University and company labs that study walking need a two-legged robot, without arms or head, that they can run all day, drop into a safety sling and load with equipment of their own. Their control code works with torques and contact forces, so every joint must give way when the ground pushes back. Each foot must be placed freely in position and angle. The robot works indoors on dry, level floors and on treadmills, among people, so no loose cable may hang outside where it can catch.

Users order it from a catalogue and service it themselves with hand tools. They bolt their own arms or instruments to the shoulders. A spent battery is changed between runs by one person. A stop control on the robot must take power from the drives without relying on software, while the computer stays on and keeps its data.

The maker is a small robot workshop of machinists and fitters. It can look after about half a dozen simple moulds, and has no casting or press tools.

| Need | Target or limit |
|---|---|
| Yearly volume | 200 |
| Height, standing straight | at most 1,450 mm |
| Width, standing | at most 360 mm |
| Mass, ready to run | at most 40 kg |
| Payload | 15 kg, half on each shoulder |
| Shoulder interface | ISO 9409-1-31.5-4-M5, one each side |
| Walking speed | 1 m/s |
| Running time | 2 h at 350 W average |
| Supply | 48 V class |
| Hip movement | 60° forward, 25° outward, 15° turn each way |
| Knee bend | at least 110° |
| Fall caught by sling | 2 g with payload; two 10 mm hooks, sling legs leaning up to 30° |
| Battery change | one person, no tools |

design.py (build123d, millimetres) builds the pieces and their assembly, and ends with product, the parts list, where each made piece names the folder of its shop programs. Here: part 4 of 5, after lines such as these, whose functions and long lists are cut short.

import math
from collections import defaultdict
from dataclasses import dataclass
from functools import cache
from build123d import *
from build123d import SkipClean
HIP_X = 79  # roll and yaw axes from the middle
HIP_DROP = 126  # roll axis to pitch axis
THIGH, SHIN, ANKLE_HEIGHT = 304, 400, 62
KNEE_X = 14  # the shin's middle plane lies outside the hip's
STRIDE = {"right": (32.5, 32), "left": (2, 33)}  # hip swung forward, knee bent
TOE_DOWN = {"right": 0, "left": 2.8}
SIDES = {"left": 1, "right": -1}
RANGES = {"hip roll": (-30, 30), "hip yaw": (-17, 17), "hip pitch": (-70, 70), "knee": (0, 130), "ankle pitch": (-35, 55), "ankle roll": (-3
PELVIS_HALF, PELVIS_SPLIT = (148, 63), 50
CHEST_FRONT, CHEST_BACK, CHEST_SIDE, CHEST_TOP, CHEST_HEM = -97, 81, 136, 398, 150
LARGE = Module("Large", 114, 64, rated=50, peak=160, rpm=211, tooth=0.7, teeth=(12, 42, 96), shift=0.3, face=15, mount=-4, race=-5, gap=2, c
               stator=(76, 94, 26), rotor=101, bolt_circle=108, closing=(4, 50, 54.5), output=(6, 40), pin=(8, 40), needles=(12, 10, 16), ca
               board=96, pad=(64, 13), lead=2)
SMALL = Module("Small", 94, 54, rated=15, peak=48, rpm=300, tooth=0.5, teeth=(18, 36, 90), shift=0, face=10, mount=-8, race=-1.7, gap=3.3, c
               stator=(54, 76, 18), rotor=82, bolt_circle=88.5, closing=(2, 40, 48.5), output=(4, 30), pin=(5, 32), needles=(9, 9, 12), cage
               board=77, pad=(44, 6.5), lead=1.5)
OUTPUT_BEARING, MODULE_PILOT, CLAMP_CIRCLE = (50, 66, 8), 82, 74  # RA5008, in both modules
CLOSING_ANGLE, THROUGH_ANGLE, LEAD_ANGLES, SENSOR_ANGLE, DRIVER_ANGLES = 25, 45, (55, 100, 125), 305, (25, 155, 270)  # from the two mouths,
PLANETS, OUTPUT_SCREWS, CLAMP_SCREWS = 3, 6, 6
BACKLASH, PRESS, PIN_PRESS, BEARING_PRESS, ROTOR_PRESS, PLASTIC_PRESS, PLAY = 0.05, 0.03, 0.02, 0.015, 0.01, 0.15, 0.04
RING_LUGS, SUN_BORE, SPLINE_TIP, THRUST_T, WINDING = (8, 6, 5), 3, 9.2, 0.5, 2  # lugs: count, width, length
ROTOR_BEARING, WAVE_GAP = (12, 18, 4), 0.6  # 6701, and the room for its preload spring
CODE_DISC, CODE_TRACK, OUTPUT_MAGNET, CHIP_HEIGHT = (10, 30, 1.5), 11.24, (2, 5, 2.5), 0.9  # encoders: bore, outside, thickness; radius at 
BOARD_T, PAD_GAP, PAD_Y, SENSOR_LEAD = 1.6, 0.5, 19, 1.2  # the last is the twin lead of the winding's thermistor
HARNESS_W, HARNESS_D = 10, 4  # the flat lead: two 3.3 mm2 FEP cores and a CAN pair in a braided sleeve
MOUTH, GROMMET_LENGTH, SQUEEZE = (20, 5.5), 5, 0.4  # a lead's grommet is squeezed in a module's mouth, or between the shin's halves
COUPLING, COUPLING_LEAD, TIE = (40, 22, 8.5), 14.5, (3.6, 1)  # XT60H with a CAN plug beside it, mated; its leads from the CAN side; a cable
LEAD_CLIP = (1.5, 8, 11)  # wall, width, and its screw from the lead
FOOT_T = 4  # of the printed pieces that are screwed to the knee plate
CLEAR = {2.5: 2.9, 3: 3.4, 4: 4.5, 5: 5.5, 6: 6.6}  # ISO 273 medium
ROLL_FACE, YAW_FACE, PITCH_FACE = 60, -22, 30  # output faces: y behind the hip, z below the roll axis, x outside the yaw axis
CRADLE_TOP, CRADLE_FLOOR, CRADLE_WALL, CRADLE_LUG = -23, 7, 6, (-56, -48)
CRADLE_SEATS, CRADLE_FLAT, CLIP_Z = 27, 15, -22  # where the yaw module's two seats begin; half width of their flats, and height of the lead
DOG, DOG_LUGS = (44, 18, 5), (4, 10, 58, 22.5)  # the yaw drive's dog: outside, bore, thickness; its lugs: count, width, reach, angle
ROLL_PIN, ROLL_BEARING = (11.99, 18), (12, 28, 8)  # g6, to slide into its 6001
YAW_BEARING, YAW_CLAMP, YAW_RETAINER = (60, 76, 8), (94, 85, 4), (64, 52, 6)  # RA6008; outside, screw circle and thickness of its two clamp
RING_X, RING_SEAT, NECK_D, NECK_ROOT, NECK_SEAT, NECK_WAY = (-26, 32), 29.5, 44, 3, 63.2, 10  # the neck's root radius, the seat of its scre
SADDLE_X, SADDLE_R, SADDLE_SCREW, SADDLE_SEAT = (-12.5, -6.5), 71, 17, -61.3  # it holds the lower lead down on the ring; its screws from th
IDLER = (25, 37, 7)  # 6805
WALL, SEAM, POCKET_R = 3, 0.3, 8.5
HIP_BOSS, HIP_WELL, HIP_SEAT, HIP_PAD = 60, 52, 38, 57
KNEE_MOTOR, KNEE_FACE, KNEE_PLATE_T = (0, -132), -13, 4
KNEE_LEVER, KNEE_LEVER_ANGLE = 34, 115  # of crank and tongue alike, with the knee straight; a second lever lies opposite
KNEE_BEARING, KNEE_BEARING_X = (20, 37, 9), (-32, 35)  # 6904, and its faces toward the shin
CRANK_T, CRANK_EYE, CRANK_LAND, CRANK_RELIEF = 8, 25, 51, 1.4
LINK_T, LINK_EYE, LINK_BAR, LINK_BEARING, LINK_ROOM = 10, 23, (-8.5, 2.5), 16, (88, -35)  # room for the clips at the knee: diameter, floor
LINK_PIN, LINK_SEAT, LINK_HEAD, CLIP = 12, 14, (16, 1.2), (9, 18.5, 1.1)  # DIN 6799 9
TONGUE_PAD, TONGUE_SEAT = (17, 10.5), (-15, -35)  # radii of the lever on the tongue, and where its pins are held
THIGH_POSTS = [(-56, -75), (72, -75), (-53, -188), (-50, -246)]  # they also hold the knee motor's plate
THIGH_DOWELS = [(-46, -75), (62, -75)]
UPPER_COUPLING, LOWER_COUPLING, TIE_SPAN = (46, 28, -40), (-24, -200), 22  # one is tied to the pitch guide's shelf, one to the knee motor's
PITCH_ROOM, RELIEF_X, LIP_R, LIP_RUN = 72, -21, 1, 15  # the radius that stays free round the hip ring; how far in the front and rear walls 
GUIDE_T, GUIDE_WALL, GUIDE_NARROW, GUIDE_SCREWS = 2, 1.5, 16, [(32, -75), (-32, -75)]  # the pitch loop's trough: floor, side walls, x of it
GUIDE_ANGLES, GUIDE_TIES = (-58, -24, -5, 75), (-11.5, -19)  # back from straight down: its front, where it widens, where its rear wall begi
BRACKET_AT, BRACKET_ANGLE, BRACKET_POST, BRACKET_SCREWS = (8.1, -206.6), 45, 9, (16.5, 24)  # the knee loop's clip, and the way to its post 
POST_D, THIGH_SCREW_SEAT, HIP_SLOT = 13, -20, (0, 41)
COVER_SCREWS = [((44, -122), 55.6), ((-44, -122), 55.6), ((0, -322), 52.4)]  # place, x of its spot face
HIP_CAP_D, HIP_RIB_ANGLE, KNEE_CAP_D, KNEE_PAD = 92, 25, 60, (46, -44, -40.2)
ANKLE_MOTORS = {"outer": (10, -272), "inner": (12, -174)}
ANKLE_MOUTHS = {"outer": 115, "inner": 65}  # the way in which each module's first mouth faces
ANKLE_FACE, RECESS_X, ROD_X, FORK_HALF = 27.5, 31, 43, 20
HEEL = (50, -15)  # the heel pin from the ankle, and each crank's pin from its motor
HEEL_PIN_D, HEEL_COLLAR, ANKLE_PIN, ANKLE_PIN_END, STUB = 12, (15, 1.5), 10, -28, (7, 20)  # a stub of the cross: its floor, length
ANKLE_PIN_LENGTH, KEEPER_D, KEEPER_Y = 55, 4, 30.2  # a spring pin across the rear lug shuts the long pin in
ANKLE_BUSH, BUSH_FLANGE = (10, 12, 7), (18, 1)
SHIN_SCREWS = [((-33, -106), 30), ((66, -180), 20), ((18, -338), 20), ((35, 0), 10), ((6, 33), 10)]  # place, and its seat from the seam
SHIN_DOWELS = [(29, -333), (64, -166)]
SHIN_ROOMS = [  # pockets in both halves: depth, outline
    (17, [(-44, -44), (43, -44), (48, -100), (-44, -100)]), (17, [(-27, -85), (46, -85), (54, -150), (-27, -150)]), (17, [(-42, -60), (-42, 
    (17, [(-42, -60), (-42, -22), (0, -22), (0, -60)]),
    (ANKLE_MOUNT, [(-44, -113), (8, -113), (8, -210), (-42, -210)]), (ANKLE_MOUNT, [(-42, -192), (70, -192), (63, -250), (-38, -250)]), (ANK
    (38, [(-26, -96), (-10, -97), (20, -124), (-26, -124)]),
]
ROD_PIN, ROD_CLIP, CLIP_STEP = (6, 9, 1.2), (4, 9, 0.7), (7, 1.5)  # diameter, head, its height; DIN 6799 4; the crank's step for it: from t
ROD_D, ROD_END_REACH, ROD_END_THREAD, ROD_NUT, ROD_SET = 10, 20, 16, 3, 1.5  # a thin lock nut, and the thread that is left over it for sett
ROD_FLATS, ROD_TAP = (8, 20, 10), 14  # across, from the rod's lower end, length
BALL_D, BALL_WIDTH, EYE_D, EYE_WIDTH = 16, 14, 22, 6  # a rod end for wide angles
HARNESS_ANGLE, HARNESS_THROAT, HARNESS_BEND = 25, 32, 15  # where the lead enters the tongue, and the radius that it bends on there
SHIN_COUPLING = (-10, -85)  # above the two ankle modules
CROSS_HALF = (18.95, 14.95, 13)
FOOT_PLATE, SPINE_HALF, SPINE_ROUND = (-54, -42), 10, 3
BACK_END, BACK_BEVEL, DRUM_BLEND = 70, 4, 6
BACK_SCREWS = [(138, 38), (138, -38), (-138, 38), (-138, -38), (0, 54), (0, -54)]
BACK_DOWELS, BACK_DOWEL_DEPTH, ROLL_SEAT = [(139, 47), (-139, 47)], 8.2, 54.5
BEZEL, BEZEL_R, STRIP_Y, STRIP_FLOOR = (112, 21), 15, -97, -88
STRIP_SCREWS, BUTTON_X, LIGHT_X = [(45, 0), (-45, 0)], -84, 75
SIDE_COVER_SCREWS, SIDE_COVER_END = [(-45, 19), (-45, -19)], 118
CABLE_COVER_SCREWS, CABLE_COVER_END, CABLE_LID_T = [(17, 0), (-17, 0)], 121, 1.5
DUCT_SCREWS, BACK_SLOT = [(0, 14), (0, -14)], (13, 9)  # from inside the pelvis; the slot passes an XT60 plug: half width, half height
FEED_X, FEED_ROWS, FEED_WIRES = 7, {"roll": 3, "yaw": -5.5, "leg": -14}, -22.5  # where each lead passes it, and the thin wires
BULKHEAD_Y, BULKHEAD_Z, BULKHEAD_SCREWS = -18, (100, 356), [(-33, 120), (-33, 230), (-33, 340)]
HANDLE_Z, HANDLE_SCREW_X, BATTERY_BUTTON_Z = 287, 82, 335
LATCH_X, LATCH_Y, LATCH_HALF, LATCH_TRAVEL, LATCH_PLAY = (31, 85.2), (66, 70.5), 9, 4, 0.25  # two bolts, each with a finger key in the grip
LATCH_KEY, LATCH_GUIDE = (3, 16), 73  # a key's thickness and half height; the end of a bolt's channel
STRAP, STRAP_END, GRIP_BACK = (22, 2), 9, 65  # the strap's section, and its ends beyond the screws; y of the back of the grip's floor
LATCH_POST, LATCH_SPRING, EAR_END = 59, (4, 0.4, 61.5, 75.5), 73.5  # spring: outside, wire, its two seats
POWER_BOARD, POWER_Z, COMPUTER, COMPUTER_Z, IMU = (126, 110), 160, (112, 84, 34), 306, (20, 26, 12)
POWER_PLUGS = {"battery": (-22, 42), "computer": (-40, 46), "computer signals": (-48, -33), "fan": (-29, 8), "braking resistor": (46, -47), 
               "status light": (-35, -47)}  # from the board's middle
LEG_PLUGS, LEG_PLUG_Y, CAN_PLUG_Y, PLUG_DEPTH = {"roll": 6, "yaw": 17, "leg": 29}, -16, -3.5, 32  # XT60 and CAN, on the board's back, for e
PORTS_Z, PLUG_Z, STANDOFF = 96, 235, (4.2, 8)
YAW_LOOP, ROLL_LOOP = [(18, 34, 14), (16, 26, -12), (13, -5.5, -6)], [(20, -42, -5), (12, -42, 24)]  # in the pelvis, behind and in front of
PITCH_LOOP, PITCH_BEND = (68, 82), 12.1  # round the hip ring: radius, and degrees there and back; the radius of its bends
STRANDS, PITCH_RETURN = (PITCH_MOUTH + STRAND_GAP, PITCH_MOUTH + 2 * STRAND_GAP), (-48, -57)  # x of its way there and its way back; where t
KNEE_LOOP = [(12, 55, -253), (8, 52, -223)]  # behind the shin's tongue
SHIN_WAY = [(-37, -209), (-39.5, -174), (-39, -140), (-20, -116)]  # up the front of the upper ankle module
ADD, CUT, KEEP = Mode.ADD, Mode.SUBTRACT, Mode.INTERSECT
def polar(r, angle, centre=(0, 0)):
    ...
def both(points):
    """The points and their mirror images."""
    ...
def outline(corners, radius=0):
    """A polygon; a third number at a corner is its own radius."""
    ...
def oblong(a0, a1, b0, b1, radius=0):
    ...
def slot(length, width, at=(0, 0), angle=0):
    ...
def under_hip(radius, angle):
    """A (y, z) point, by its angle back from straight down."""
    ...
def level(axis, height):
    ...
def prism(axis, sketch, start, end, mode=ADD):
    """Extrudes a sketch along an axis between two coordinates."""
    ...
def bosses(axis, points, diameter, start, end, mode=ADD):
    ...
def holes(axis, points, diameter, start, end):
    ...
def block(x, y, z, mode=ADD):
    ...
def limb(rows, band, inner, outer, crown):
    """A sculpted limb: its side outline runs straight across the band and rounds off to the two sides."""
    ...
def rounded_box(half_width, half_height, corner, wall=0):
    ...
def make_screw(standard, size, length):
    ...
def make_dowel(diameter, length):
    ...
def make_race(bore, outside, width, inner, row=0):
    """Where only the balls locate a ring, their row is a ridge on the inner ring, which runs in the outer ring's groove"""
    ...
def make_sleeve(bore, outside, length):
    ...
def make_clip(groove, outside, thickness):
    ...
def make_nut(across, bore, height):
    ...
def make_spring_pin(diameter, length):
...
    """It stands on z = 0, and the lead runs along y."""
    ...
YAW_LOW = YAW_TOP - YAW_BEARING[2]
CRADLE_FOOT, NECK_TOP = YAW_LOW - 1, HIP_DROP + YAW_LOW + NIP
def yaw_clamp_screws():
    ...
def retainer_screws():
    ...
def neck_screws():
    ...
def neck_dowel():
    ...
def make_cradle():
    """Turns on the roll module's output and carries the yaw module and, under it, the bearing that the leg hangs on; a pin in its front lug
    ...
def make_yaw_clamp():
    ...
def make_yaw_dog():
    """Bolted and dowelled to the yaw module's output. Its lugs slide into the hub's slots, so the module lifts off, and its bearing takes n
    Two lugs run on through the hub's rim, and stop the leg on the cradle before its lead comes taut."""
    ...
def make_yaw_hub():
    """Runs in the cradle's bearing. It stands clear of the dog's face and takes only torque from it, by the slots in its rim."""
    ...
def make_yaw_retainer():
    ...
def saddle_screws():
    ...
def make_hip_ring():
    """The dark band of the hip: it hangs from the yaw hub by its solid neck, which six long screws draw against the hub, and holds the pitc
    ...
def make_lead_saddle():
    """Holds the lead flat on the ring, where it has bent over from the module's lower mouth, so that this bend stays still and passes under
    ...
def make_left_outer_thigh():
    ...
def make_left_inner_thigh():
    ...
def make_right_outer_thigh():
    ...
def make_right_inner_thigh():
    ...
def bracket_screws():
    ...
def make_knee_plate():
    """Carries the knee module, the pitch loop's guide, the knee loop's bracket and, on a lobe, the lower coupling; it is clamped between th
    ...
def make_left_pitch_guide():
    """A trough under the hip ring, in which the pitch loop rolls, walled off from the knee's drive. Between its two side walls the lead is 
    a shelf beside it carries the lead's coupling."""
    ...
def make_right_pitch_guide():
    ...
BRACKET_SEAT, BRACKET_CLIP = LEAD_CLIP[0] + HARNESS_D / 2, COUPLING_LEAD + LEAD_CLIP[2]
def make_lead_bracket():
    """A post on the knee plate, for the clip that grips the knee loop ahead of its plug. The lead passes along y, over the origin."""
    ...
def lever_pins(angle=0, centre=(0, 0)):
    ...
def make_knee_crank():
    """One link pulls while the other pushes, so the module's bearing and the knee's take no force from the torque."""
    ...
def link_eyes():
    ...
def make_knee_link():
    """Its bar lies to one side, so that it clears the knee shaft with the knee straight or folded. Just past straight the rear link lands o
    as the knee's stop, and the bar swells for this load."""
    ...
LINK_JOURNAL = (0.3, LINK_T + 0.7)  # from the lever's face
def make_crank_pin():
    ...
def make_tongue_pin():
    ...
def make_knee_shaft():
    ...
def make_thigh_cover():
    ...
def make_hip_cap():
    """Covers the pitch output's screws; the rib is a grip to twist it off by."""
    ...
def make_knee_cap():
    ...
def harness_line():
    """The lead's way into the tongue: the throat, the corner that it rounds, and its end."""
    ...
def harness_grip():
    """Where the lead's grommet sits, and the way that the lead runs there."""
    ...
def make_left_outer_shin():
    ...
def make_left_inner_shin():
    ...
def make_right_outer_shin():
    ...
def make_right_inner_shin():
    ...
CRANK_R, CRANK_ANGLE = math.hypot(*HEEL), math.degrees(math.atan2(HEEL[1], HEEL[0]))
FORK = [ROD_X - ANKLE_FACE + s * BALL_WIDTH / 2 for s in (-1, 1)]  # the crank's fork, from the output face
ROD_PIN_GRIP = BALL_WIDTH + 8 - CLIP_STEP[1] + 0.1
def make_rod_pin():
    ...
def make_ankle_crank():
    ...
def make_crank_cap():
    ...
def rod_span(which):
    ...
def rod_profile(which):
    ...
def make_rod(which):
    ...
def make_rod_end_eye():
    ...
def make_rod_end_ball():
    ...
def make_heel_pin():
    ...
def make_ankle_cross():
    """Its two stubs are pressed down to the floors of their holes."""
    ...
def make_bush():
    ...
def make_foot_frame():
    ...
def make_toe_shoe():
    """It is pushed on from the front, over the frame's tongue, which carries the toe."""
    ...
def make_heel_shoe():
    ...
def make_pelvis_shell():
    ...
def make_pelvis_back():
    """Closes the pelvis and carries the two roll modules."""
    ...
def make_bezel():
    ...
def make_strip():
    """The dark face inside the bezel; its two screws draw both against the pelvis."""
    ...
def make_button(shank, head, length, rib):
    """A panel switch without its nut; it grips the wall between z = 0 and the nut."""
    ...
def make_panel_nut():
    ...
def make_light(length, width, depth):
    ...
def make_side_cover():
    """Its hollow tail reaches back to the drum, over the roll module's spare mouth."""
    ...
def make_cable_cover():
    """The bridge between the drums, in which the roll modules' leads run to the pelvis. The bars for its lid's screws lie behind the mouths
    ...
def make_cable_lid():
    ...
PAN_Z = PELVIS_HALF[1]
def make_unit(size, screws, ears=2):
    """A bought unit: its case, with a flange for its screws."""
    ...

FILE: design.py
def make_battery_latch():
    """A sprung bolt, whose bevelled tip snaps into the frame's ear. Its key stands in the grip, clear of the strap, and is pushed toward the middle; a flange closes the key's slot."""
    (start, tip), (front, rear), (spring, _, _, end), (key, half), flange = LATCH_X, LATCH_Y, LATCH_SPRING, LATCH_KEY, GRIP_BACK - LATCH_PLAY
    with BuildPart() as piece:
        prism("z", outline([(start, front), (tip - 3.6, front), (tip, rear - 0.5), (tip, rear), (start, rear)]), -LATCH_HALF, LATCH_HALF)
        prism("z", outline([(start, flange, 0), (start + key, flange, 0), (start + key, CHEST_BACK - 0.5), (start, CHEST_BACK - 0.5)], 1), -half, half)
        block((start - LATCH_TRAVEL - 1, start + key + LATCH_TRAVEL + 1), (flange - 1.2, flange), (-half - 1.5, half + 1.5))
        prism("y", slot(16, 5.4, (LATCH_POST + 5.5, 0)) + oblong(LATCH_POST, end, -2.7, 2.7), front, rear, CUT)
        bosses("x", [((front + rear) / 2, 0)], spring - 1.2, end, end - 2)
    return piece.part


def make_latch_spring():
    outside, wire, start, end = LATCH_SPRING
    with BuildPart() as piece:
        with BuildLine():
            coil = Helix((end - start - wire) / 9, end - start - wire, (outside - wire) / 2, (0, 0, wire / 2))
        with BuildSketch(Plane(coil @ 0, z_dir=coil % 0)):
            Circle(wire / 2)
        sweep(is_frenet=True)
    return piece.part


def make_handle():
    """Webbing, which is bolted to the lid at both ends and lies flat over the grip. The pack is drawn out and carried by it; it touches neither latch."""
    width, thickness = STRAP
    with BuildPart() as piece:
        prism("z", rounded_box(HANDLE_SCREW_X + STRAP_END, width / 2, 3), 0, thickness)
        holes("z", both([(HANDLE_SCREW_X, 0)]), CLEAR[4], 0, thickness)
    return piece.part


# ================================================================ putting it together
PIECES, SHAPES, PLACES = {}, {}, defaultdict(list)
BODIES, JOINS, JOINTS, COUPLES, LOOPS, DRIVES, CABLES, SPRINGS = defaultdict(list, trunk=[]), [], [], [], [], [], [], []
X, Y, Z = Vector(1, 0, 0), Vector(0, 1, 0), Vector(0, 0, 1)
FLIP = Rot(0, 180, 0)


def made(name, material, finish, function, *sizes, **more):
    PIECES[name] = {"folder": name.lower().replace(" ", "_"), "material": material, "finish": finish, **more}
    SHAPES[name] = lambda: function(*sizes)
    return name


def bought(name, what, function, *sizes, **more):
    PIECES[name] = {"bought": what, **more}
    SHAPES[name] = lambda: function(*sizes)
    return name


def screw(standard, size, length):
    kind = {"ISO4762": "Cap screw M", "ISO7380": "Button screw M", "ISO10642": "Countersunk screw M", "TAPPING": "Tapping screw "}[standard]
    return bought(f"{kind}{size}x{length}", f"{standard} {'M' * (standard != 'TAPPING')}{size}x{length}", make_screw, standard, size, length, finish="blackened steel")

def dowel(diameter, length):
    return bought(f"Dowel {diameter}x{length}", f"ISO2338 {diameter}x{length}", make_dowel, diameter, length)


def bearing(name, what, sizes, grams=None, row=0):
    """The inner and the outer ring."""
    weigh = lambda share: {"grams": round(grams * share), "material": "bearing steel 100Cr6", "finish": "steel"} if grams else {}
    return [bought(f"{name} {ring} ring", what, make_race, *sizes, ring == "inner", row, **weigh(share)) for ring, share in (("inner", 0.4), ("outer", 0.6))]


def copies(name):
    shape = SHAPES[name]()
    return [place * shape for place in PLACES[name]]


def point(frame, *local):
    return [round(v, 4) for v in (frame * Pos(*local)).position]


def way(frame, direction):
    return [round(v, 6) for v in (Location((0, 0, 0), frame.orientation) * Pos(direction)).position]


def seat(axis, spot, height, sign=1, turn=0):
    """A frame at a point of a sketch plane, with its z along the axis (sign 1) or against it, and its x turned from the sketch's first axis."""
    plane = level(axis, height)
    normal = Vector(*[axis == a for a in "xyz"]) * sign
    return Plane(plane.from_local_coords(spot), x_dir=plane.from_local_coords(polar(1, turn)) - plane.origin, z_dir=normal).location


class Group:
    """Pieces that are put together on the bench, in order."""

    def __init__(self, name):
        self.name, self.steps = name, []

    def place(self, piece, at, body):
        PLACES[piece].append(at)
        BODIES[body].append(copy := f"{piece}-{len(PLACES[piece])}")
        return copy

    def step(self, names, frame=None, direction=Z, travel=40, **more):
        self.steps.append({"put": names, **({"from": way(frame, direction), "travel": travel} if self.steps and frame else {}), **more})

    def put(self, piece, at, body, direction=Z, travel=40, join=None):
        """One copy, which comes along one of its own axes; join is the copy that holds it, and how."""
        copy = self.place(piece, at, body)
        self.step([copy], at, direction, travel)
        if join:
            JOINS.append([copy, *join])
        return copy

    def put_all(self, piece, places, body, direction=Z, travel=40, join=None):
        names = [self.place(piece, at, body) for at in places]
        self.step(names, places[0], direction, travel)
        JOINS.extend([copy, *join] for copy in names if join)
        return names

    def screws(self, kind, frame, axis, spots, height, sign, body, sunk=6):
        return self.put_all(screw(*kind), [frame * seat(axis, spot, height, sign) for spot in spots], body, travel=kind[2] + sunk)

    def put_bearing(self, rings, at, bodies, direction=Z, travel=30):
        names = [self.place(ring, at, body) for ring, body in zip(rings, bodies)]
        self.step(names, at, direction, travel)
        return names

    def take(self, group, frame=None, direction=Z, travel=60, **more):
        frame = frame if self.steps else None  # what a group starts with comes from nowhere
        self.steps.append({"group": group.name, "steps": group.steps})
        self.step(["@" + group.name], frame, direction, travel, **more)


def hinge(name, on, moves, frame, axis, **more):
    JOINTS.append({"name": name, "type": "hinge", "on": on, "moves": moves, "at": point(frame, 0, 0, 0), "axis": way(frame, axis), **more})


def cable(diameter, finish, *runs, bend=None):
    """A cable from its corners, as (body, frame, points); each corner is rounded to a little over three diameters, or to the radius bend."""
    corners = [(body, Vector(point(frame, *spot))) for body, frame, spots in runs for spot in spots]
    ways = [(b - a).normalized() for (_, a), (_, b) in zip(corners, corners[1:])]
    through = [(*corners[0], ways[0])]
    for (body, corner), before, after in zip(corners[1:], ways, ways[1:]):
        reach = (bend or 3.2 * diameter) * math.tan(math.radians(before.get_angle(after)) / 2)
        through += [(body, corner - before * reach, before), (body, corner + after * reach, after)]
    through.append((*corners[-1], ways[-1]))
    CABLES.append({"d": diameter, "finish": finish, "through": [[body, [round(v, 2) for v in spot], [round(v, 4) for v in heading]] for body, spot, heading in through]})


AL, AL75, SHEET, GEAR_STEEL, STEEL = "aluminium 6061-T6", "aluminium 7075-T6", "aluminium 5052-H32", "case-hardening steel 16MnCr5", "alloy steel 42CrMo4"
PRINTED, MOULDED, RUBBER, BOARD = "PA12", "PC-ABS V0", "rubber NBR", "FR4"
WHITE, DARK, GREY, ORANGE, ANODISED = "#dfe3e3 paint", "#2f3132 paint", "#4b4e4f paint", "#e2571e paint", "#303233 anodised"
SOLE = "#505354 rubber"
MOTORS = {LARGE: ("frameless outer-rotor motor 101 x 30, stack 26, 48 V, 5.8 N m rated, 18.5 N m peak, with a 10k NTC thermistor in its winding", 420, 205),
          SMALL: ("frameless outer-rotor motor 82 x 22, stack 18, 48 V, 2.6 N m rated, 8.3 N m peak, with a 10k NTC thermistor in its winding", 280, 100)}
HARD = {"material": "bearing steel 100Cr6", "finish": "steel"}


def grommet(blind=False):
    what = "blanking plug for a 20 x 5.5 opening" if blind else "strain-relief grommet for a flat lead 10 x 4, in a 20 x 5.5 opening"
    return bought("Blind grommet" if blind else "Grommet", what, make_grommet, blind, material=RUBBER, finish="black rubber")


def coupling():
    return bought("Coupling", "plug and socket XT60H, 60 V 30 A, 60 A peak, with a latched two-way CAN plug and socket", make_coupling, grams=9, finish="yellow plastic")


def lead_clip():
    return bought("Lead clip", "nylon P-clip for a flat lead 10 x 4", make_lead_clip, material="PA6", finish="black plastic")


def tie(name, length, *section):
    return bought(name, f"nylon cable tie {TIE[0]} x {length}", make_tie, *section, material="PA6", finish="black plastic", flexible=True)


def joint_module(name, m, at, fixed, output, driven, sign, leads=(1, -1), spigot=False):
    """One module at its frame, with its first dowel along the x of the driven frame; it follows the joint of its name, whose axis is sign times its own z.
    leads are the ends of its own x at which a flat lead leaves it."""
    toward = (at.inverse() * driven * Pos(1, 0, 0)).position
    turn, axis = math.degrees(math.atan2(toward.Y, toward.X)), Z * sign
    size, group, rotor_body = m.name, Group(name + " module"), name + " rotor"
    carrier = at * Rot(0, 0, turn)
    sun_teeth, planet_teeth, ring_teeth = m.teeth
    rotor = at * Rot(0, 0, 180 / sun_teeth + turn * m.ratio)
    motor, stator_grams, rotor_grams = MOTORS[m]
    (pin, pin_length), (cup, cup_width, washer_d) = m.pin, m.needles

    plate = group.put(made(f"{size} front plate", AL, ANODISED, make_front_plate, m), at, fixed)
    ring = group.put(made(f"{size} ring gear", STEEL, "steel", make_ring_gear, m), at, fixed, -Z, 25, (plate, "glue"))
    stator = group.put(bought(f"{size} stator", motor, make_stator, m, grams=stator_grams, finish="copper", material="copper"), at, fixed, -Z, 30, (plate, "glue"))
    rings, race = bearing(f"{size} output bearing", "crossed-roller bearing RA5008 50 x 66 x 8, sealed", OUTPUT_BEARING, 80), at * Pos(0, 0, m.bearing_z)

    def clamp_bearing():
        group.put(made(f"{size} clamp ring", AL, ANODISED, make_clamp_ring, m), at, fixed, travel=10)
        group.screws(("ISO10642", 3, 8), at, "z", clamp_holes(m), m.clamp_z, 1, fixed)

    # the large carrier is built up in place, as its planets don't pass the bearing's seat; the small one goes in whole, as its cage doesn't pass the ring gear
    gears = group if m is LARGE else Group(name + " carrier")
    if m is LARGE:
        group.put_bearing(rings, race, (output, fixed))
        clamp_bearing()
    flange = gears.put(made(f"{size} output flange", AL75, "aluminium", make_output_flange, m), carrier, output, travel=20)
    if m is SMALL:
        gears.put_bearing(rings, race, (output, fixed), -Z)
    pins = bought(f"{size} planet pin", f"hardened and ground pin {pin} h5 x {pin_length}, 60 HRC, for needles to run on", make_dowel, *m.pin, **HARD)
    gears.put_all(pins, [carrier * Pos(*spot, m.journal_z + 1.5) for spot in pin_holes(m)], output, -Z, 40, (flange, "press"))
    rod_end = m.board_z + CHIP_HEIGHT + 1
    rod = gears.put(dowel(OUTPUT_MAGNET[0], math.floor(-rod_end / 5) * 5), carrier * Pos(0, 0, rod_end), output, -Z, 55, (flange, "glue"))
    washer = bought(f"{size} thrust washer", f"hardened shim washer {pin} x {washer_d} x {THRUST_T}", make_sleeve, pin + 0.1, washer_d, THRUST_T, **HARD)
    gears.put_all(washer, [carrier * Pos(*spot, m.bearing_z - THRUST_T) for spot in pin_holes(m)], output, -Z, 40)
    planets = []
    for k in range(PLANETS):
        spot, body, wheel = carrier * Rot(0, 0, 120 * k) * Pos(m.orbit / 2, 0, 0) * Rot(0, 0, -turn * ring_teeth / planet_teeth), f"{name} planet {k + 1}", Group(f"{name} planet {k + 1}")
        planets.append(wheel.put(made(f"{size} planet", GEAR_STEEL, "steel", make_planet, m), spot, body))
        needles = bought(f"{size} needle bearing", f"drawn cup needle bearing HK{pin:02d}{cup_width:02d}", make_sleeve, pin + PRESS, cup + 1.5 * PRESS, cup_width, grams=3, finish="steel")
        wheel.put(needles, spot * Pos(0, 0, m.gear_z - (m.face + cup_width) / 2), body, -Z, 20, (planets[k], "press"))
        gears.take(wheel, at, -Z, 40)
        hinge(body, output, body, spot, axis)
        COUPLES.append({"follows": body, "drive": name, "ratio": -ring_teeth / planet_teeth, "between": [planets[k], ring]})
    gears.put_all(washer, [carrier * Pos(*spot, m.cage_z) for spot in pin_holes(m)], output, -Z, 20)
    gears.put(made(f"{size} cage", AL75, "aluminium", make_cage, m), carrier, output, -Z)
    gears.screws(("ISO10642", 3, m.cage_screws[1]), carrier, "z", cage_holes(m), m.journal_z, -1, output)
    if m is SMALL:
        group.take(gears, at, Z, 50)
        clamp_bearing()
    spring = bought("Wave washer", "bearing preload wave washer 15 x 17.8, 1.4 free, 15 N", make_sleeve, 15, 17.8, WAVE_GAP + 0.2, material="spring steel", finish="steel", flexible=True)
    group.put(spring, at * Pos(0, 0, m.journal_z + ROTOR_BEARING[2]), output, -Z, 20)

    spinning, small_bearing = Group(rotor_body), bearing("Rotor bearing", "ball bearing 6701-ZZ 12 x 18 x 4", ROTOR_BEARING, 3, row=2.1)
    hub = spinning.put(made(f"{size} rotor hub", AL75, "aluminium", make_rotor_hub, m), rotor, rotor_body)
    for z, outer, way_in in ((m.journal_z, output, Z), (m.bulkhead_z - ROTOR_BEARING[2], fixed, -Z)):
        JOINS.append([spinning.put_bearing(small_bearing, at * Pos(0, 0, z), (rotor_body, outer), way_in, 15)[0], hub, "press"])
    sun = spinning.put(made(f"{size} sun", GEAR_STEEL, "steel", make_sun, m), rotor, rotor_body, Z, 25, (hub, "glue"))
    magnets = spinning.put(bought(f"{size} rotor", motor, make_magnet_ring, m, grams=rotor_grams, finish="steel"), rotor, rotor_body, Z, 35, (hub, "glue"))
    group.take(spinning, at, -Z, 45)
    hinge(rotor_body, output, rotor_body, at, axis)
    COUPLES.append({"follows": rotor_body, "drive": f"{name} planet 1", "ratio": -planet_teeth / sun_teeth, "between": [sun, planets[0]]})

    can = group.put(made(f"{size} can", AL, ANODISED, make_can, m), at, fixed, -Z, 50)
    code = bought("Rotor encoder magnet", "nonius code disc 10 x 30 x 1.5 on a steel back, 32 pole pairs, for iC-MU", make_sleeve, *CODE_DISC, grams=5, finish="blackened steel")
    group.put(code, rotor * Pos(0, 0, m.hub_end), rotor_body, -Z, 10, (hub, "glue"))
    magnet = bought("Output encoder magnet", "ring magnet 5 x 2 x 2.5, diametric", make_sleeve, OUTPUT_MAGNET[0] + PLAY, *OUTPUT_MAGNET[1:], grams=0.3, finish="nickel")
    group.put(magnet, carrier * Pos(0, 0, rod_end), output, -Z, 10, (rod, "glue"))
    pad = bought(f"{size} gap pad", "self-adhesive thermal gap pad {} x {}, 6 W/mK".format(*m.pad), make_gap_pad, m, material="silicone", finish="#7fa6c4 rubber")
    group.put(pad, at * Pos(0, 0, m.board_z - 0.1), fixed, -Z, 10, (can, "glue"))
    group.put(made("Driver board" if m is LARGE else "Small driver board", BOARD, "green", make_driver_board, m), at * Pos(0, 0, m.board_z) * FLIP, fixed, Z, 10)
    group.screws(("ISO4762", 2.5, 6), at, "z", driver_screws(m), m.board_z - BOARD_T, -1, fixed)
    for end in (1, -1):
        group.step([seal := group.place(grommet(end not in leads), at * seat("x", (0, m.mouth_z), end * (m.diameter / 2 - GROMMET_LENGTH / 2 - 1.2), end), fixed)], at, -Z, 10)
        JOINS.append([seal, can, "clamp"])  # the closing screws squeeze it between can and cap
    group.put(made("Idler cap" if spigot else f"{size} cap", AL, "#4b4e4f anodised", make_cap, m, spigot), at, fixed, -Z, 20)
    group.screws(("ISO4762", 3, m.closing[1]), at, "z", closing_holes(m), -m.closing[2], -1, fixed)
    group.motor, group.at, group.size, group.fixed = [stator, magnets], at, m, fixed
    for angle, diameter, finish in [*[(angle, m.lead, "copper") for angle in LEAD_ANGLES], (SENSOR_ANGLE, SENSOR_LEAD, "white plastic")]:
        winding, wall, back = m.stator[1] / 2 - 2, m.bolt_circle / 2 - (0.4 if angle in LEAD_ANGLES else 1), m.lead_z + (m.lead - diameter) / 2
        corners = [(winding - 4.5, m.stack_z + WINDING), (winding, m.plate_z + m.lead), (wall, m.plate_z + m.lead), (wall, back), (m.board / 2 - 4, back)]
        cable(diameter, finish, (fixed, at * Rot(0, 0, angle), [(r, 0, z) for r, z in corners]))
    return group


def from_plug(name, height=None):
    """A lead's end in its plug on the power board, and where it has run to, straight up or down."""
    x, z = POWER_PLUGS[name]
    return [(x, BULKHEAD_Y - STANDOFF[1] - 5, h) for h in (POWER_Z + z, height) if h]


def swing(angle):
    """About the pitch axes: backward for a limb, toe down for a foot."""
    return Rot(angle, 0, 0)


ROLL_Z = ANKLE_HEIGHT + SHIN * math.cos(math.radians(STRIDE["right"][0] - STRIDE["right"][1])) + THIGH * math.cos(math.radians(STRIDE["right"][0])) + HIP_DROP
TRUNK = Pos(0, 0, ROLL_Z)

class Leg:
    """The frames, joints and pieces of one leg."""

    def __init__(self, side):
        self.side, self.s, (hip, self.knee) = side, SIDES[side], STRIDE[side]
        self.ankle = hip - self.knee + TOE_DOWN[side]
        self.cradle = TRUNK * Pos(self.s * HIP_X, 0, 0)
        self.outward = Rot(0, 0, 90 - 90 * self.s)
        self.ring = self.cradle * Pos(0, 0, -HIP_DROP) * self.outward
        self.thigh = self.cradle * Pos(0, 0, -HIP_DROP) * swing(-hip)
        self.shin = self.thigh * Pos(self.s * KNEE_X, 0, -THIGH) * swing(self.knee)
        self.foot = self.shin * Pos(0, 0, -SHIN) * swing(self.ankle)
        self.modules = {}
        for joint, on, moves, frame, axis, angle in (
                ("hip roll", "trunk", self("cradle"), self.cradle, Y, 0), ("hip yaw", self("cradle"), self("hip"), self.cradle, Z, 0),
                ("hip pitch", self("hip"), self("thigh"), self.thigh, X, -hip), ("knee", self("thigh"), self("shin"), self.shin, X, self.knee),
                ("ankle pitch", self("shin"), self("cross"), self.foot, X, self.ankle), ("ankle roll", self("cross"), self("foot"), self.foot, Y, 0)):
            hinge(self(joint), on, moves, frame, axis, range=[round(limit - angle, 1) for limit in RANGES[joint]])

    def __call__(self, name):
        return f"{self.side} {name}"

    def across(self, frame, spot, x, sign=1, turn=0):
        """A seat at x outside a frame's middle plane, which faces outward (1) or inward (-1)."""
        return frame * seat("x", spot, self.s * x, self.s * sign, turn)

    def screws(self, group, kind, frame, spots, x, sign, body, sunk=6):
        group.screws(kind, frame, "x", spots, self.s * x, self.s * sign, self(body), sunk)

    def module(self, name, *sizes, **more):
        self.modules[name] = joint_module(self(name), *sizes, **more)
        return self.modules[name]

    def half(self, which, limb):
        return made(f"{self.side.title()} {which} {limb}", AL, WHITE, HALVES[self.side, which, limb])

    def cradle_group(self):
        """The cradle with its roll pin, and the hub that turns in it."""
        group, body, hip = Group(self("cradle")), self("cradle"), self("hip")
        cradle = group.put(made("Cradle", AL75, "aluminium", make_cradle), self.cradle, body)
        pin = bought("Roll pin", "hardened and ground pin 12 g6 x 18", make_dowel, *ROLL_PIN, **HARD)
        group.put(pin, self.cradle * seat("y", (0, 0), CRADLE_LUG[1], -1), body, Z, 20, (cradle, "press"))
        group.put_bearing(bearing("Yaw bearing", "crossed-roller bearing RA6008 60 x 76 x 8, sealed", YAW_BEARING, 90), self.cradle * Pos(0, 0, YAW_LOW), (hip, body), -Z, 20)
        group.put(made("Yaw clamp", AL75, "aluminium", make_yaw_clamp), self.cradle, body, -Z, 10)
        group.screws(("ISO10642", 3, 10), self.cradle, "z", yaw_clamp_screws(), CRADLE_FOOT - YAW_CLAMP[2], -1, body)
        frame = self.cradle * self.outward
        clip = frame * seat("x", (0, CLIP_Z), -SMALL.diameter / 2 - 1, -1)
        group.put(lead_clip(), clip, body, Z, 10)
        group.screws(("ISO4762", 3, 6), clip, "z", [(LEAD_CLIP[2], 0)], LEAD_CLIP[0], 1, body)
        hub = group.put(made("Yaw hub", AL75, "aluminium", make_yaw_hub), frame, hip, Z, 70)
        group.put(dowel(4, 12), frame * Pos(*neck_dowel()[0], YAW_LOW - 6), hip, -Z, 15, (hub, "press"))
        group.put(made("Yaw retainer", AL75, "aluminium", make_yaw_retainer), frame, hip, -Z, 15)
        group.screws(("ISO4762", 4, 16), frame, "z", retainer_screws(), YAW_LOW - YAW_RETAINER[2], -1, hip)
        return group

    def hip_drives(self, pelvis):
        """Roll module, cradle and yaw module, built onto the pelvis's back."""
        body, hip, inward, side = self("cradle"), self("hip"), [-self.s], self.cradle * self.outward
        at, driven = (self.cradle * seat("y", (0, 0), ROLL_FACE, -1, turn) for turn in (0, 90))
        pelvis.take(self.module("hip roll", LARGE, at, "trunk", body, driven, -1, inward), at, -Z, 30)
        pelvis.screws(("ISO4762", 4, 16), self.cradle, "y", mount_holes(), ROLL_SEAT, -1, "trunk")
        pelvis.take(self.cradle_group(), self.cradle, -Y, 30)
        pelvis.screws(("ISO4762", 6, 16), driven, "z", output_holes(LARGE), CRADLE_WALL, 1, body)
        at = self.cradle * seat("z", (0, 0), YAW_FACE, -1)
        module = self.module("hip yaw", SMALL, at, body, hip, self.ring * Rot(0, 0, 90), -1, inward)
        module.put(made("Yaw dog", STEEL, "blackened steel", make_yaw_dog), side, hip, -Z, 10)
        module.screws(("ISO10642", 4, 12), side, "z", output_holes(SMALL, 90), YAW_FACE - DOG[2], -1, hip)
        pelvis.take(module, at, -Z, 70)
        pelvis.screws(("ISO4762", 3, 45), at, "z", through_holes(SMALL), -SMALL.closing[2], -1, body)

    def hip(self, robot):
        """Ring, pitch module and the saddle over its lower lead."""
        body, at = self("hip"), self.ring * seat("x", (0, 0), PITCH_FACE, 1, 90)
        robot.put(made("Hip ring", AL75, ANODISED, make_hip_ring), self.ring, body, -Z, 50)
        robot.screws(("ISO4762", 5, 35), self.ring, "z", neck_screws(), NECK_SEAT, -1, body, 12)
        module = self.module("hip pitch", LARGE, at, body, self("thigh"), self.across(self.thigh, (0, 0), PITCH_FACE, 1, 90), self.s, spigot=True)
        robot.take(module, path=[[-self.s * 64, 0, 0], [0, -220, 0]])
        robot.screws(("ISO4762", 4, 10), self.ring, "x", mount_holes(90), RING_SEAT, 1, body)
        robot.put(made("Lead saddle", PRINTED, "black plastic", make_lead_saddle), self.ring, body, -Z, 15)
        robot.screws(("ISO4762", 3, 6), self.ring, "z", saddle_screws(), SADDLE_SEAT, -1, body)

    def inner_thigh(self, robot):
        group, body = Group(self("inner thigh")), self("thigh")
        half = group.put(self.half("inner", "thigh"), self.thigh, body)
        idler = group.put_bearing(bearing("Idler", "BEARING 6805", IDLER), self.across(self.thigh, (0, 0), PITCH_FACE - LARGE.length - 1.5, -1), (self("hip"), body), -Z, 80)
        knee = group.put_bearing(self.knee_bearing(), self.across(self.thigh, (0, -THIGH), KNEE_BEARING_X[0], -1), (self("shin"), body), -Z, 60)
        JOINS.extend([rings[1], half, "press"] for rings in (idler, knee))
        cap = made("Knee cap", PRINTED, WHITE, make_knee_cap)
        group.put(cap, self.across(self.thigh, (0, -THIGH), KNEE_PAD[1], -1), body, Z, 10, (half, "glue"))
        robot.take(group, path=[[-self.s * 16, 0, 0], way(self.thigh, -Z * 250)])

    def knee_bearing(self):
        return bearing("Knee bearing", "ball bearing 6904-2RS 20 x 37 x 9", KNEE_BEARING, 36)

    def foot_group(self):
        group, body, cross = Group(self("foot")), self("foot"), Group(self("cross"))
        frame = group.put(made("Foot frame", AL75, GREY, make_foot_frame), self.foot, body)
        group.put(made("Heel pin", STEEL, "blackened steel", make_heel_pin), self.across(self.foot, HEEL, 0), body, Z, 50, (frame, "press"))
        block_ = cross.put(made("Ankle cross", AL75, ANODISED, make_ankle_cross), self.foot, self("cross"))
        for sign in (1, -1):
            cross.put(self.bush(), self.foot * seat("y", (0, 0), sign * (CROSS_HALF[1] + BUSH_FLANGE[1]), -sign), self("cross"), -Z, 10, (block_, "press"))
            cross.put(dowel(ANKLE_PIN, STUB[1]), self.across(self.foot, (0, 0), sign * STUB[0], sign), self("cross"), Z, 20, (block_, "press"))
        group.take(cross, self.foot, Z, 40)
        group.put(dowel(ANKLE_PIN, ANKLE_PIN_LENGTH), self.foot * seat("y", (0, 0), ANKLE_PIN_END + 1, 1), body, Z, 70, (frame, "press"))
        keeper = bought("Spring pin", f"slotted spring pin ISO 8752 {KEEPER_D} x {2 * SPINE_HALF}", make_spring_pin, KEEPER_D, 2 * SPINE_HALF, material="spring steel", finish="blackened steel")
        group.put(keeper, self.across(self.foot, (KEEPER_Y, 0), -SPINE_HALF), body, Z, 25, (frame, "press"))
        for name, function, direction, travel in (("Toe shoe", make_toe_shoe, -Y, 145), ("Heel shoe", make_heel_shoe, -Z, 45)):
            group.put(made(name, RUBBER, SOLE, function), self.foot, body, direction, travel, (frame, "glue"))
        return group

    def bush(self):
        return bought("Ankle bush", "PTFE-lined flanged bush 10 x 12 x 7", make_bush, grams=3, finish="bronze")

    def shin_half(self, which):
        sign, body, crank = 1 if which == "outer" else -1, self("shin"), f"{which} crank"
        group, hub = Group(self(f"{which} shin")), ANKLE_MOTORS[which]
        group.half = group.put(self.half(which, "shin"), self.shin, body)
        group.put(self.bush(), self.across(self.shin, (0, -SHIN), sign * (FORK_HALF - BUSH_FLANGE[1]), sign), body, -Z, 12, (group.half, "press"))
        at = self.across(self.shin, hub, sign * ANKLE_FACE, sign, ANKLE_MOUTHS[which])
        group.crank = self.across(self.shin, hub, sign * ANKLE_FACE, sign, CRANK_ANGLE + self.ankle)
        hinge(self(crank), body, self(crank), group.crank, Z * self.s * sign)
        group.take(self.module(crank, SMALL, at, body, self(crank), group.crank, self.s * sign, (1, -1) if which == "inner" else [1]), at, -Z, 40)
        group.screws(("ISO4762", 3, 45), at, "z", through_holes(SMALL), -SMALL.closing[2], -1, body)
        return group

    def rod(self, shin, half, which):
        """A crank and its push rod to the heel; with the foot they make a parallelogram. Each rod end is turned square to its pin, and locked by its nut."""
        sign, (y, z), body, crank = 1 if which == "outer" else -1, ANKLE_MOTORS[which], self(f"{which} rod"), self(f"{which} crank")
        heel = (self.shin.inverse() * self.foot * Pos(self.s * sign * ROD_X, *HEEL)).position
        low = self.shin * Pos(heel) * swing(-math.degrees(math.atan2(y, z + SHIN)))
        high, link, group = low * Pos(0, 0, rod_span(which)), Group(body), Group(crank)
        link.put(made(f"{which.title()} rod", STEEL, "blackened steel", make_rod, which, threads=rod_threads(which)), low * Pos(0, 0, rod_span(which) / 2), body)
        unit, shank = "wide-angle rod end M6, 6 mm bore", {"male": True, "d": 6, "pitch": 1, "from": [0, 0, -ROD_END_REACH], "to": [0, 0, -ROD_END_REACH - ROD_END_THREAD]}
        eye = bought("Rod end", unit, make_rod_end_eye, grams=16, finish="blackened steel", material="steel", threads=[shank])
        ball = bought("Rod end ball", unit, make_rod_end_ball, grams=9, finish="steel", material="steel")
        nut = bought("Thin nut M6", "ISO4035 M6", make_nut, 10, 6, ROD_NUT, finish="blackened steel")
        for name, end, carrier in (("upper", high, crank), ("lower", low * swing(180), self("foot"))):
            head = Group(f"{body} {name} end")
            head.step([head.place(eye, end, body), head.place(ball, end, carrier)])
            head.put(nut, end * Pos(0, 0, -ROD_END_REACH - ROD_SET - ROD_NUT), body, -Z, 20)
            link.take(head, end, Z, 20)
        arm, pin_at = group.put(made("Ankle crank", AL75, ANODISED, make_ankle_crank), half.crank, crank), half.crank * Pos(CRANK_R, 0, FORK[1] + 4) * FLIP
        group.take(link, low, Y, 60)
        pin = group.put(made("Rod pin", STEEL, "blackened steel", make_rod_pin), pin_at, crank, -Z, 25, (arm, "press"))
        group.put(bought("Rod clip", f"DIN6799 {ROD_CLIP[0]}", make_clip, *ROD_CLIP), pin_at * Pos(0, 0, ROD_PIN_GRIP), crank, -X, 15, (pin, "snap"))
        shin.take(group, half.crank, Z, 40)
        shin.screws(("ISO4762", 4, 16), half.crank, "z", output_holes(SMALL), 9, 1, crank, 20)
        shin.put(made("Crank cap", PRINTED, DARK, make_crank_cap), half.crank * Pos(0, 0, FORK[1] + 4), crank, Z, 12, (arm, "press"))
        self.screws(shin, ("ISO7380", 6, 25), self.foot, [HEEL], sign * (ROD_X + BALL_WIDTH / 2), sign, "foot")
        JOINTS.append({"name": body, "type": "ball", "on": crank, "moves": body, "at": point(high, 0, 0, 0), "axis": way(high, Z)})
        LOOPS.append({"between": [body, self("foot")], "type": "ball", "at": point(low, 0, 0, 0)})

    def shin_group(self):
        group, body, halves = Group(self("shin")), self("shin"), {which: self.shin_half(which) for which in ("inner", "outer")}
        group.take(halves["inner"])
        pressed, pins = (halves["inner"].half, "press"), [self.across(self.shin, spot, TONGUE_SEAT[0], -1) for spot in lever_pins(KNEE_LEVER_ANGLE)]
        group.put(made("Knee shaft", STEEL, "steel", make_knee_shaft), self.across(self.thigh, (0, -THIGH), 0), body, Z, 70, pressed)
        group.put_all(made("Tongue pin", GEAR_STEEL, "steel", make_tongue_pin), pins, body, -Z, 55, pressed)
        group.pins = BODIES[body][-2:]
        group.put_all(dowel(4, 16), [self.across(self.shin, spot, -8) for spot in SHIN_DOWELS], body, Z, 15, pressed)
        spot, heading = harness_grip()
        group.put(grommet(), self.across(self.shin, spot, 0, 1, heading) * Rot(0, 90, 0), body, -X, 25, (halves["inner"].half, "clamp"))
        group.put(coupling(), self.across(self.shin, SHIN_COUPLING, -SHIN_ROOMS[0][0], 1, 90), body, Z, 30, (halves["inner"].half, "glue"))
        group.take(self.foot_group(), self.shin, X * self.s, 90)
        group.take(halves["outer"], self.shin, X * self.s, 90)
        for spot, depth in SHIN_SCREWS:
            self.screws(group, ("ISO4762", 4, depth + 10), self.shin, [spot], depth, 1, "shin", 16)
        for which, half in halves.items():
            self.rod(group, half, which)
        return group

    def tie_coupling(self, group, stand, carrier):
        body, strap = self("thigh"), tie("Cable tie", 140, COUPLING[2], COUPLING[1] + KNEE_PLATE_T)
        plugs = group.put(coupling(), stand, body, Z, 10)
        group.step(ties := [group.place(strap, stand * Pos(s * TIE_SPAN / 2, 0, (COUPLING[1] - KNEE_PLATE_T) / 2), body) for s in (1, -1)], in_place="tied")
        JOINS.extend([copy, held, "tie"] for copy in ties for held in (carrier, plugs))

    def lead_grips(self, group):
        """On the knee plate: the pitch loop's guide, and the bracket and clip of the knee loop."""
        body, face = self("thigh"), KNEE_FACE + KNEE_PLATE_T
        guide = made(f"{self.side.title()} pitch guide", PRINTED, "black plastic", make_left_pitch_guide if self.s > 0 else make_right_pitch_guide)
        self.guide = group.put(guide, self.thigh, body, Z, 30)
        post = self.across(self.thigh, BRACKET_AT, face, 1, BRACKET_ANGLE)
        group.put(made("Lead bracket", PRINTED, "black plastic", make_lead_bracket), post, body, Z, 70)
        self.screws(group, ("ISO4762", 3, 8), self.thigh, GUIDE_SCREWS + bracket_screws(), face + FOOT_T, 1, "thigh")
        group.put(lead_clip(), clip := post * Pos(BRACKET_SEAT, 0, COUPLING_LEAD) * Rot(0, -90, 0), body, Z, 10)
        group.screws(("TAPPING", 2.9, 9.5), clip, "z", [(LEAD_CLIP[2], 0)], LEAD_CLIP[0], 1, body)

    def tie_pitch_lead(self, robot):
        """When the guide has been slid over the loop, two ties grip the lead on it, 100 mm ahead of its plug."""
        (x, y, z), strap = UPPER_COUPLING, tie("Lead tie", 100, HARNESS_D + GUIDE_T, HARNESS_W)
        places = [self.across(self.thigh, under_hip(PITCH_ROOM + (GUIDE_T - HARNESS_D) / 2, angle), STRANDS[1], 1, angle) for angle in GUIDE_TIES]
        robot.step(ties := [robot.place(strap, at, self("thigh")) for at in places], in_place="tied")
        JOINS.extend([copy, self.guide, "tie"] for copy in ties)
        self.tie_coupling(robot, self.thigh * Pos(self.s * x, y, z - COUPLING_LEAD) * Rot(0, 0, 90), self.guide)

    def knee_drive(self):
        """Plate, module and crank, and the two links that turn the shin's tongue."""
        group, body, crank, angle = Group(self("knee drive")), self("thigh"), self("knee crank"), KNEE_LEVER_ANGLE + self.knee
        at, arm = (self.across(self.thigh, KNEE_MOTOR, KNEE_FACE, -1, turn) for turn in (90, angle))
        hinge(crank, body, crank, arm, -Z * self.s)
        plate = group.put(made("Knee plate", AL, "aluminium", make_knee_plate), self.thigh * seat("x", (0, 0), self.s * (KNEE_FACE + KNEE_PLATE_T / 2) - KNEE_PLATE_T / 2), body)
        group.take(self.module("knee crank", LARGE, at, body, crank, arm, -self.s), at, -Z, 20)
        self.screws(group, ("ISO4762", 4, 10), self.thigh, mount_holes(90, KNEE_MOTOR), KNEE_FACE, -1, "thigh")
        self.lead_grips(group)
        self.tie_coupling(group, self.across(self.thigh, LOWER_COUPLING, KNEE_FACE + KNEE_PLATE_T), plate)
        levers = Group(crank)
        disc = levers.put(made("Knee crank", STEEL, "blackened steel", make_knee_crank), arm, crank)
        pins = levers.put_all(made("Crank pin", GEAR_STEEL, "steel", make_crank_pin), [arm * Pos(*spot, CRANK_RELIEF) for spot in lever_pins()], crank, -Z, 25, (disc, "press"))
        group.take(levers, arm, Z, 15)
        group.screws(("ISO10642", 6, 16), arm, "z", output_holes(LARGE), CRANK_T, 1, crank)

        middle = KNEE_FACE - CRANK_T - sum(LINK_JOURNAL) / 2
        needles = bought("Link bearing", "full-complement drawn cup needle bearing HN1210", make_sleeve, LINK_PIN + PRESS, LINK_BEARING + 1.5 * PRESS, LINK_T, grams=5, finish="steel")
        for link, spot, side in zip((self("knee link"), self("rear knee link")), lever_pins(angle, KNEE_MOTOR), (Rot(), FLIP)):
            rod, bar = Group(link), self.thigh * seat("x", spot, self.s * middle) * side
            eyes = rod.put(made("Knee link", AL75, "aluminium", make_knee_link), bar, link)
            rod.put_all(needles, [bar * Pos(*eye, -LINK_T / 2) for eye in link_eyes()], link, Z, 15, (eyes, "press"))
            group.take(rod, arm, Z, 20)
            hinge(link, crank, link, bar, way(side, Z))
            LOOPS.append({"between": [link, self("shin")], "at": point(bar, *link_eyes()[1], 0), "axis": way(bar * side, Z)})
        group.take(shin := self.shin_group(), self.thigh, X * self.s, 40)
        clip = bought("Link clip", f"DIN6799 {CLIP[0]}", make_clip, *CLIP)
        for centre, held, carrier in ((KNEE_MOTOR, pins, crank), ((0, -THIGH), shin.pins, self("shin"))):
            for spot, pin, turn in zip(lever_pins(angle, centre), held, (180, 0)):
                group.put(clip, self.across(self.thigh, spot, KNEE_FACE - CRANK_T - LINK_JOURNAL[1], -1, angle + turn), carrier, -X, 20, (pin, "snap"))
        return group

    def outer_thigh(self, robot):
        group, body = Group(self("outer thigh")), self("thigh")
        half = group.put(self.half("outer", "thigh"), self.thigh, body)
        JOINS.append([group.put_bearing(self.knee_bearing(), self.across(self.thigh, (0, -THIGH), KNEE_BEARING_X[1]), (self("shin"), body), -Z, 50)[1], half, "press"])
        group.put_all(dowel(4, 16), [self.across(self.thigh, spot, KNEE_FACE - 4.5) for spot in THIGH_DOWELS], body, -Z, 15, (half, "press"))
        robot.take(self.knee_drive(), self.thigh, X * self.s, 110)
        self.tie_pitch_lead(robot)
        robot.take(group, self.thigh, X * self.s, 90)
        self.screws(robot, ("ISO4762", 6, 16), self.thigh, output_holes(LARGE, 90), HIP_SEAT, 1, "thigh")
        self.screws(robot, ("ISO4762", 5, 20), self.thigh, THIGH_POSTS, THIGH_SCREW_SEAT, -1, "thigh", 28)
        robot.put(made("Hip cap", PRINTED, DARK, make_hip_cap), self.across(self.thigh, (0, 0), HIP_PAD, 1, HIP_RIB_ANGLE), body, Z, 15, (half, "press"))
        robot.put(made("Thigh cover", PRINTED, DARK, make_thigh_cover), self.thigh * self.outward, body, X, 20)
        for spot, pad in COVER_SCREWS:
            self.screws(robot, ("ISO7380", 3, 8), self.thigh, [spot], pad + 4, 1, "thigh")

    def harness(self):
        """Flat leads, which are soldered into the drivers. Roll and yaw each have their own from the power board; a third goes from joint to joint down the leg.
        Across each joint a lead is gripped on both sides, and lies between in a loop that is long enough for the whole range.
        The pitch lead bends over from its mouth, and from the saddle on lies flat on the ring; its cores are loose in their sleeve, so it also bends sideways. Its bight points
        backward and rolls in the guide, from 6 degrees at full extension to 76 at full flexion; past 40 of flexion the first strand has run out, and the bight opens into a quarter turn."""
        s, half = self.s, COUPLING[0] / 2
        on = lambda body, frame: lambda *spots: (body, frame, [(s * x, y, z) for x, y, z in spots])
        trunk, cradle, hip, thigh, shin = on("trunk", TRUNK), on(self("cradle"), self.cradle), on(self("hip"), self.thigh), on(self("thigh"), self.thigh), on(self("shin"), self.shin)

        def mouth(name, end, corner=None):
            """From a driver, through its grommet, to the lead's first corner."""
            module = self.modules[name]
            return module.fixed, module.at, [(end * r, 0, module.size.mouth_z) for r in (module.size.terminal, corner or module.size.turn_off)]

        def feed(name):
            """Up through the pelvis's roof, and straight through its plug's length into the socket on the power board."""
            x, y, board = LEG_PLUGS[name], FEED_ROWS[name], BULKHEAD_Y - STANDOFF[1]
            bend = board + PLUG_DEPTH + 14
            return trunk((FEED_X, y, PAN_Z + 12), (x, bend, POWER_Z - 48), (x, bend, POWER_Z + LEG_PLUG_Y), (x, board + 8, POWER_Z + LEG_PLUG_Y))

        roll_y, knee_x, clip_x = ROLL_FACE - LARGE.mouth_z, KNEE_FACE - LARGE.mouth_z, -SMALL.diameter / 2 - 1 - LEAD_CLIP[0] - HARNESS_D / 2
        (upper_x, upper_y, upper_z), (lower_y, lower_z), (shin_y, shin_z) = UPPER_COUPLING, LOWER_COUPLING, SHIN_COUPLING
        plug_x, shin_x, ankle_x = KNEE_FACE + KNEE_PLATE_T + COUPLING_LEAD, COUPLING_LEAD - SHIN_ROOMS[0][0], -ANKLE_FACE - SMALL.mouth_z
        swung, (radius, span), (there, back), floor = STRIDE[self.side][0], PITCH_LOOP, STRANDS, PITCH_ROOM - HARNESS_D / 2
        bight, round_ring = (swung + span) / 2, lambda x, r, *angles: [(x, *under_hip(r, angle)) for angle in angles]
        cable(HARNESS_D, "black rubber", mouth("hip pitch", -1, radius), hip(*round_ring(there, radius, swung, (swung + bight) / 2, bight)),
              thigh(*round_ring(back, radius, bight), *round_ring(back, floor, 2 * bight / 3, bight / 3, 0, *GUIDE_TIES, GUIDE_ANGLES[1]), (back, *PITCH_RETURN),
                    (upper_x, PITCH_RETURN[0], upper_z), (upper_x, upper_y - half, upper_z)), bend=PITCH_BEND)
        through_clip = [(plug_x, *polar(reach, BRACKET_ANGLE - 90, BRACKET_AT)) for reach in (9, (BRACKET_AT[1] - lower_z) / math.cos(math.radians(BRACKET_ANGLE)))]
        for runs in (
            [mouth("hip roll", -s), trunk((FEED_X, roll_y - 26, 0), (FEED_X, 36, 0), (FEED_X, FEED_ROWS["roll"], 32)), feed("roll")],
            [mouth("hip yaw", -s), trunk(*YAW_LOOP, (FEED_X, FEED_ROWS["yaw"], 36)), feed("yaw")],
            [mouth("hip pitch", 1), cradle((clip_x, 0, LARGE.turn_off - HIP_DROP), (clip_x, 0, CLIP_Z + 17)), trunk(*ROLL_LOOP, (FEED_X, FEED_ROWS["leg"], 36)), feed("leg")],
            [mouth("knee crank", 1), thigh((knee_x, upper_y + half + 13, KNEE_MOTOR[1] + LARGE.turn_off), *[(upper_x, upper_y + half + reach, upper_z) for reach in (13, 0)])],
            [mouth("knee crank", -1), thigh(*[(x, lower_y - half - reach, lower_z) for x, reach in ((knee_x, 13), (plug_x, 13), (plug_x, 0))])],
            [mouth("inner crank", 1, 52), shin((ankle_x - 9, *polar(61, ANKLE_MOUTHS["inner"], ANKLE_MOTORS["inner"])), *[(0, *spot) for spot in (*harness_line()[:0:-1], polar(48, HARNESS_ANGLE))]),
             thigh(*KNEE_LOOP, *through_clip, (plug_x, lower_y + half, lower_z))],
            [mouth("inner crank", -1), shin(*[(ankle_x - 2 * k, *spot) for k, spot in enumerate(SHIN_WAY)], (ankle_x - 6, shin_y + 26, shin_z + 8), *[(shin_x, y, shin_z + half + z) for y, z in ((shin_y + 26, 13), (shin_y, 13), (shin_y, 0))])],
            [mouth("outer crank", 1), shin(*[(2 * k - ankle_x, *spot) for k, spot in enumerate(SHIN_WAY[:-1])], (shin_x, shin_y, shin_z - half - 10), (shin_x, shin_y, shin_z - half))],
        ):
            cable(HARNESS_D, "black rubber", *runs)
        for x in LEG_PLUGS.values():  # each CAN pair leaves its lead for a plug of its own
            cable(2.4, "black rubber", trunk(*[(x, BULKHEAD_Y - STANDOFF[1] + reach, POWER_Z + z) for reach, z in ((10, CAN_PLUG_Y), (PLUG_DEPTH + 4, CAN_PLUG_Y), (PLUG_DEPTH + 12, LEG_PLUG_Y - 4))]))

    def drives(self):
        speed = lambda m: 6 * m.rpm
        for joint, module in (("hip roll", "hip roll"), ("hip yaw", "hip yaw"), ("hip pitch", "hip pitch"), ("knee", "knee crank")):
            m = self.modules[module].size
            DRIVES.append({"joint": self(joint), "by": self.modules[module].motor, "rated": m.rated, "peak": m.peak, "speed": speed(m)})
        # both ankle modules work together for pitch, and against each other for roll
        for joint, other, module, share in (("ankle pitch", "ankle roll", "outer crank", 2), ("ankle roll", "ankle pitch", "inner crank", 2 * ROD_X / CRANK_R)):
            DRIVES.append({"joint": self(joint), "with": self(other), "by": self.modules[module].motor, "rated": round(share * SMALL.rated), "peak": round(share * SMALL.peak), "speed": speed(SMALL)})


HALVES = {("left", "outer", "thigh"): make_left_outer_thigh, ("left", "inner", "thigh"): make_left_inner_thigh, ("right", "outer", "thigh"): make_right_outer_thigh,
          ("right", "inner", "thigh"): make_right_inner_thigh, ("left", "outer", "shin"): make_left_outer_shin, ("left", "inner", "shin"): make_left_inner_shin,
          ("right", "outer", "shin"): make_right_outer_shin, ("right", "inner", "shin"): make_right_inner_shin}


def rod_threads(which):
    half = rod_profile(which)[0][1]
    return [{"male": False, "d": 6, "pitch": 1, "from": [0, 0, s * half], "to": [0, 0, s * (half - ROD_TAP)]} for s in (1, -1)]


def panel_button(group, name, what, finish, at, wall, rib=0):
    """A push button with its nut behind a wall."""
    thread = {"d": 12, "pitch": 0.75, "from": [0, 0, 0]}
    group.put(bought(name, what, make_button, 12, 16, 12, rib, grams=9, finish=finish, threads=[{**thread, "male": True, "to": [0, 0, -12]}]), at, "trunk", Z, 20)
    nut = bought("Panel nut", "panel nut M12 x 0.75", make_panel_nut, grams=1, finish="nickel", threads=[{**thread, "male": False, "to": [0, 0, 2]}])
    group.put(nut, at * Pos(0, 0, -wall - 2), "trunk", -Z, 14)

def pelvis_front(legs):
    group, face = Group("pelvis front"), Group("pelvis strip")
    shell = group.put(made("Pelvis shell", AL, WHITE, make_pelvis_shell), TRUNK, "trunk")
    for leg in legs:
        rings = group.put_bearing(bearing("Cradle bearing", "BEARING 6001", ROLL_BEARING), leg.cradle * seat("y", (0, 0), CRADLE_LUG[0] - 1, -1), (leg("cradle"), "trunk"), -Z, 120)
        JOINS.append([rings[1], shell, "press"])
    group.put_all(dowel(4, 16), [TRUNK * seat("y", spot, PELVIS_SPLIT - 8) for spot in BACK_DOWELS], "trunk", Z, 15, (shell, "press"))
    group.put(made("Bezel", PRINTED, ORANGE, make_bezel), TRUNK, "trunk", -Y, 15)
    strip = face.put(made("Front strip", PRINTED, GREY, make_strip), TRUNK, "trunk")
    panel_button(face, "Stop button", "latching stop button 12 mm, twist to release, 24 V 1 A", ORANGE, TRUNK * seat("y", (BUTTON_X, 0), STRIP_Y + 1, -1), 1.5, rib=2)
    light = bought("Status light", "LED light bar 24 x 3, 12 V 0.2 W", make_light, 24, 3, 2.5, grams=1, finish="yellow plastic")
    face.put(light, TRUNK * seat("y", (LIGHT_X, 0), STRIP_Y + 2.5, -1), "trunk", -Z, 10, (strip, "glue"))
    group.take(face, TRUNK, -Y, 25)
    group.screws(("TAPPING", 2.9, 9.5), TRUNK, "y", STRIP_SCREWS, STRIP_FLOOR + WALL, 1, "trunk")
    return group


def pelvis(robot, legs):
    robot.put(made("Pelvis back", AL, ANODISED, make_pelvis_back), TRUNK, "trunk")
    for leg in legs:
        leg.hip_drives(robot)
    robot.put(made("Cable cover", PRINTED, DARK, make_cable_cover), TRUNK, "trunk", Y, 70)
    robot.screws(("TAPPING", 2.9, 16), TRUNK, "y", DUCT_SCREWS, BACK_END - 8, -1, "trunk")
    robot.take(pelvis_front(legs), TRUNK, -Y, 130)
    robot.screws(("ISO4762", 5, 20), TRUNK, "y", BACK_SCREWS, PELVIS_SPLIT + 10, 1, "trunk")
    robot.put(made("Cable lid", PRINTED, "#8d9293 paint", make_cable_lid), TRUNK, "trunk", Y, 20)
    robot.screws(("TAPPING", 2.9, 6.5), TRUNK, "y", CABLE_COVER_SCREWS, CABLE_COVER_END, 1, "trunk")
    for frame in (TRUNK, TRUNK * FLIP):
        robot.put(made("Side cover", PRINTED, GREY, make_side_cover), frame, "trunk", X, 40)
        robot.screws(("ISO10642", 3, 8), frame, "x", SIDE_COVER_SCREWS, PELVIS_HALF[0] + 3, 1, "trunk")


def unit(group, name, what, grams, size, screws, at, head="ISO4762", finish="black plastic", function=make_unit):
    """A bought box, screwed down by its flange."""
    group.put(bought(name, what, function, size, screws, grams=grams, finish=finish), at, "trunk", Z, 25)
    group.screws((head, 3, 6), at, "z", screws, 2, 1, "trunk")
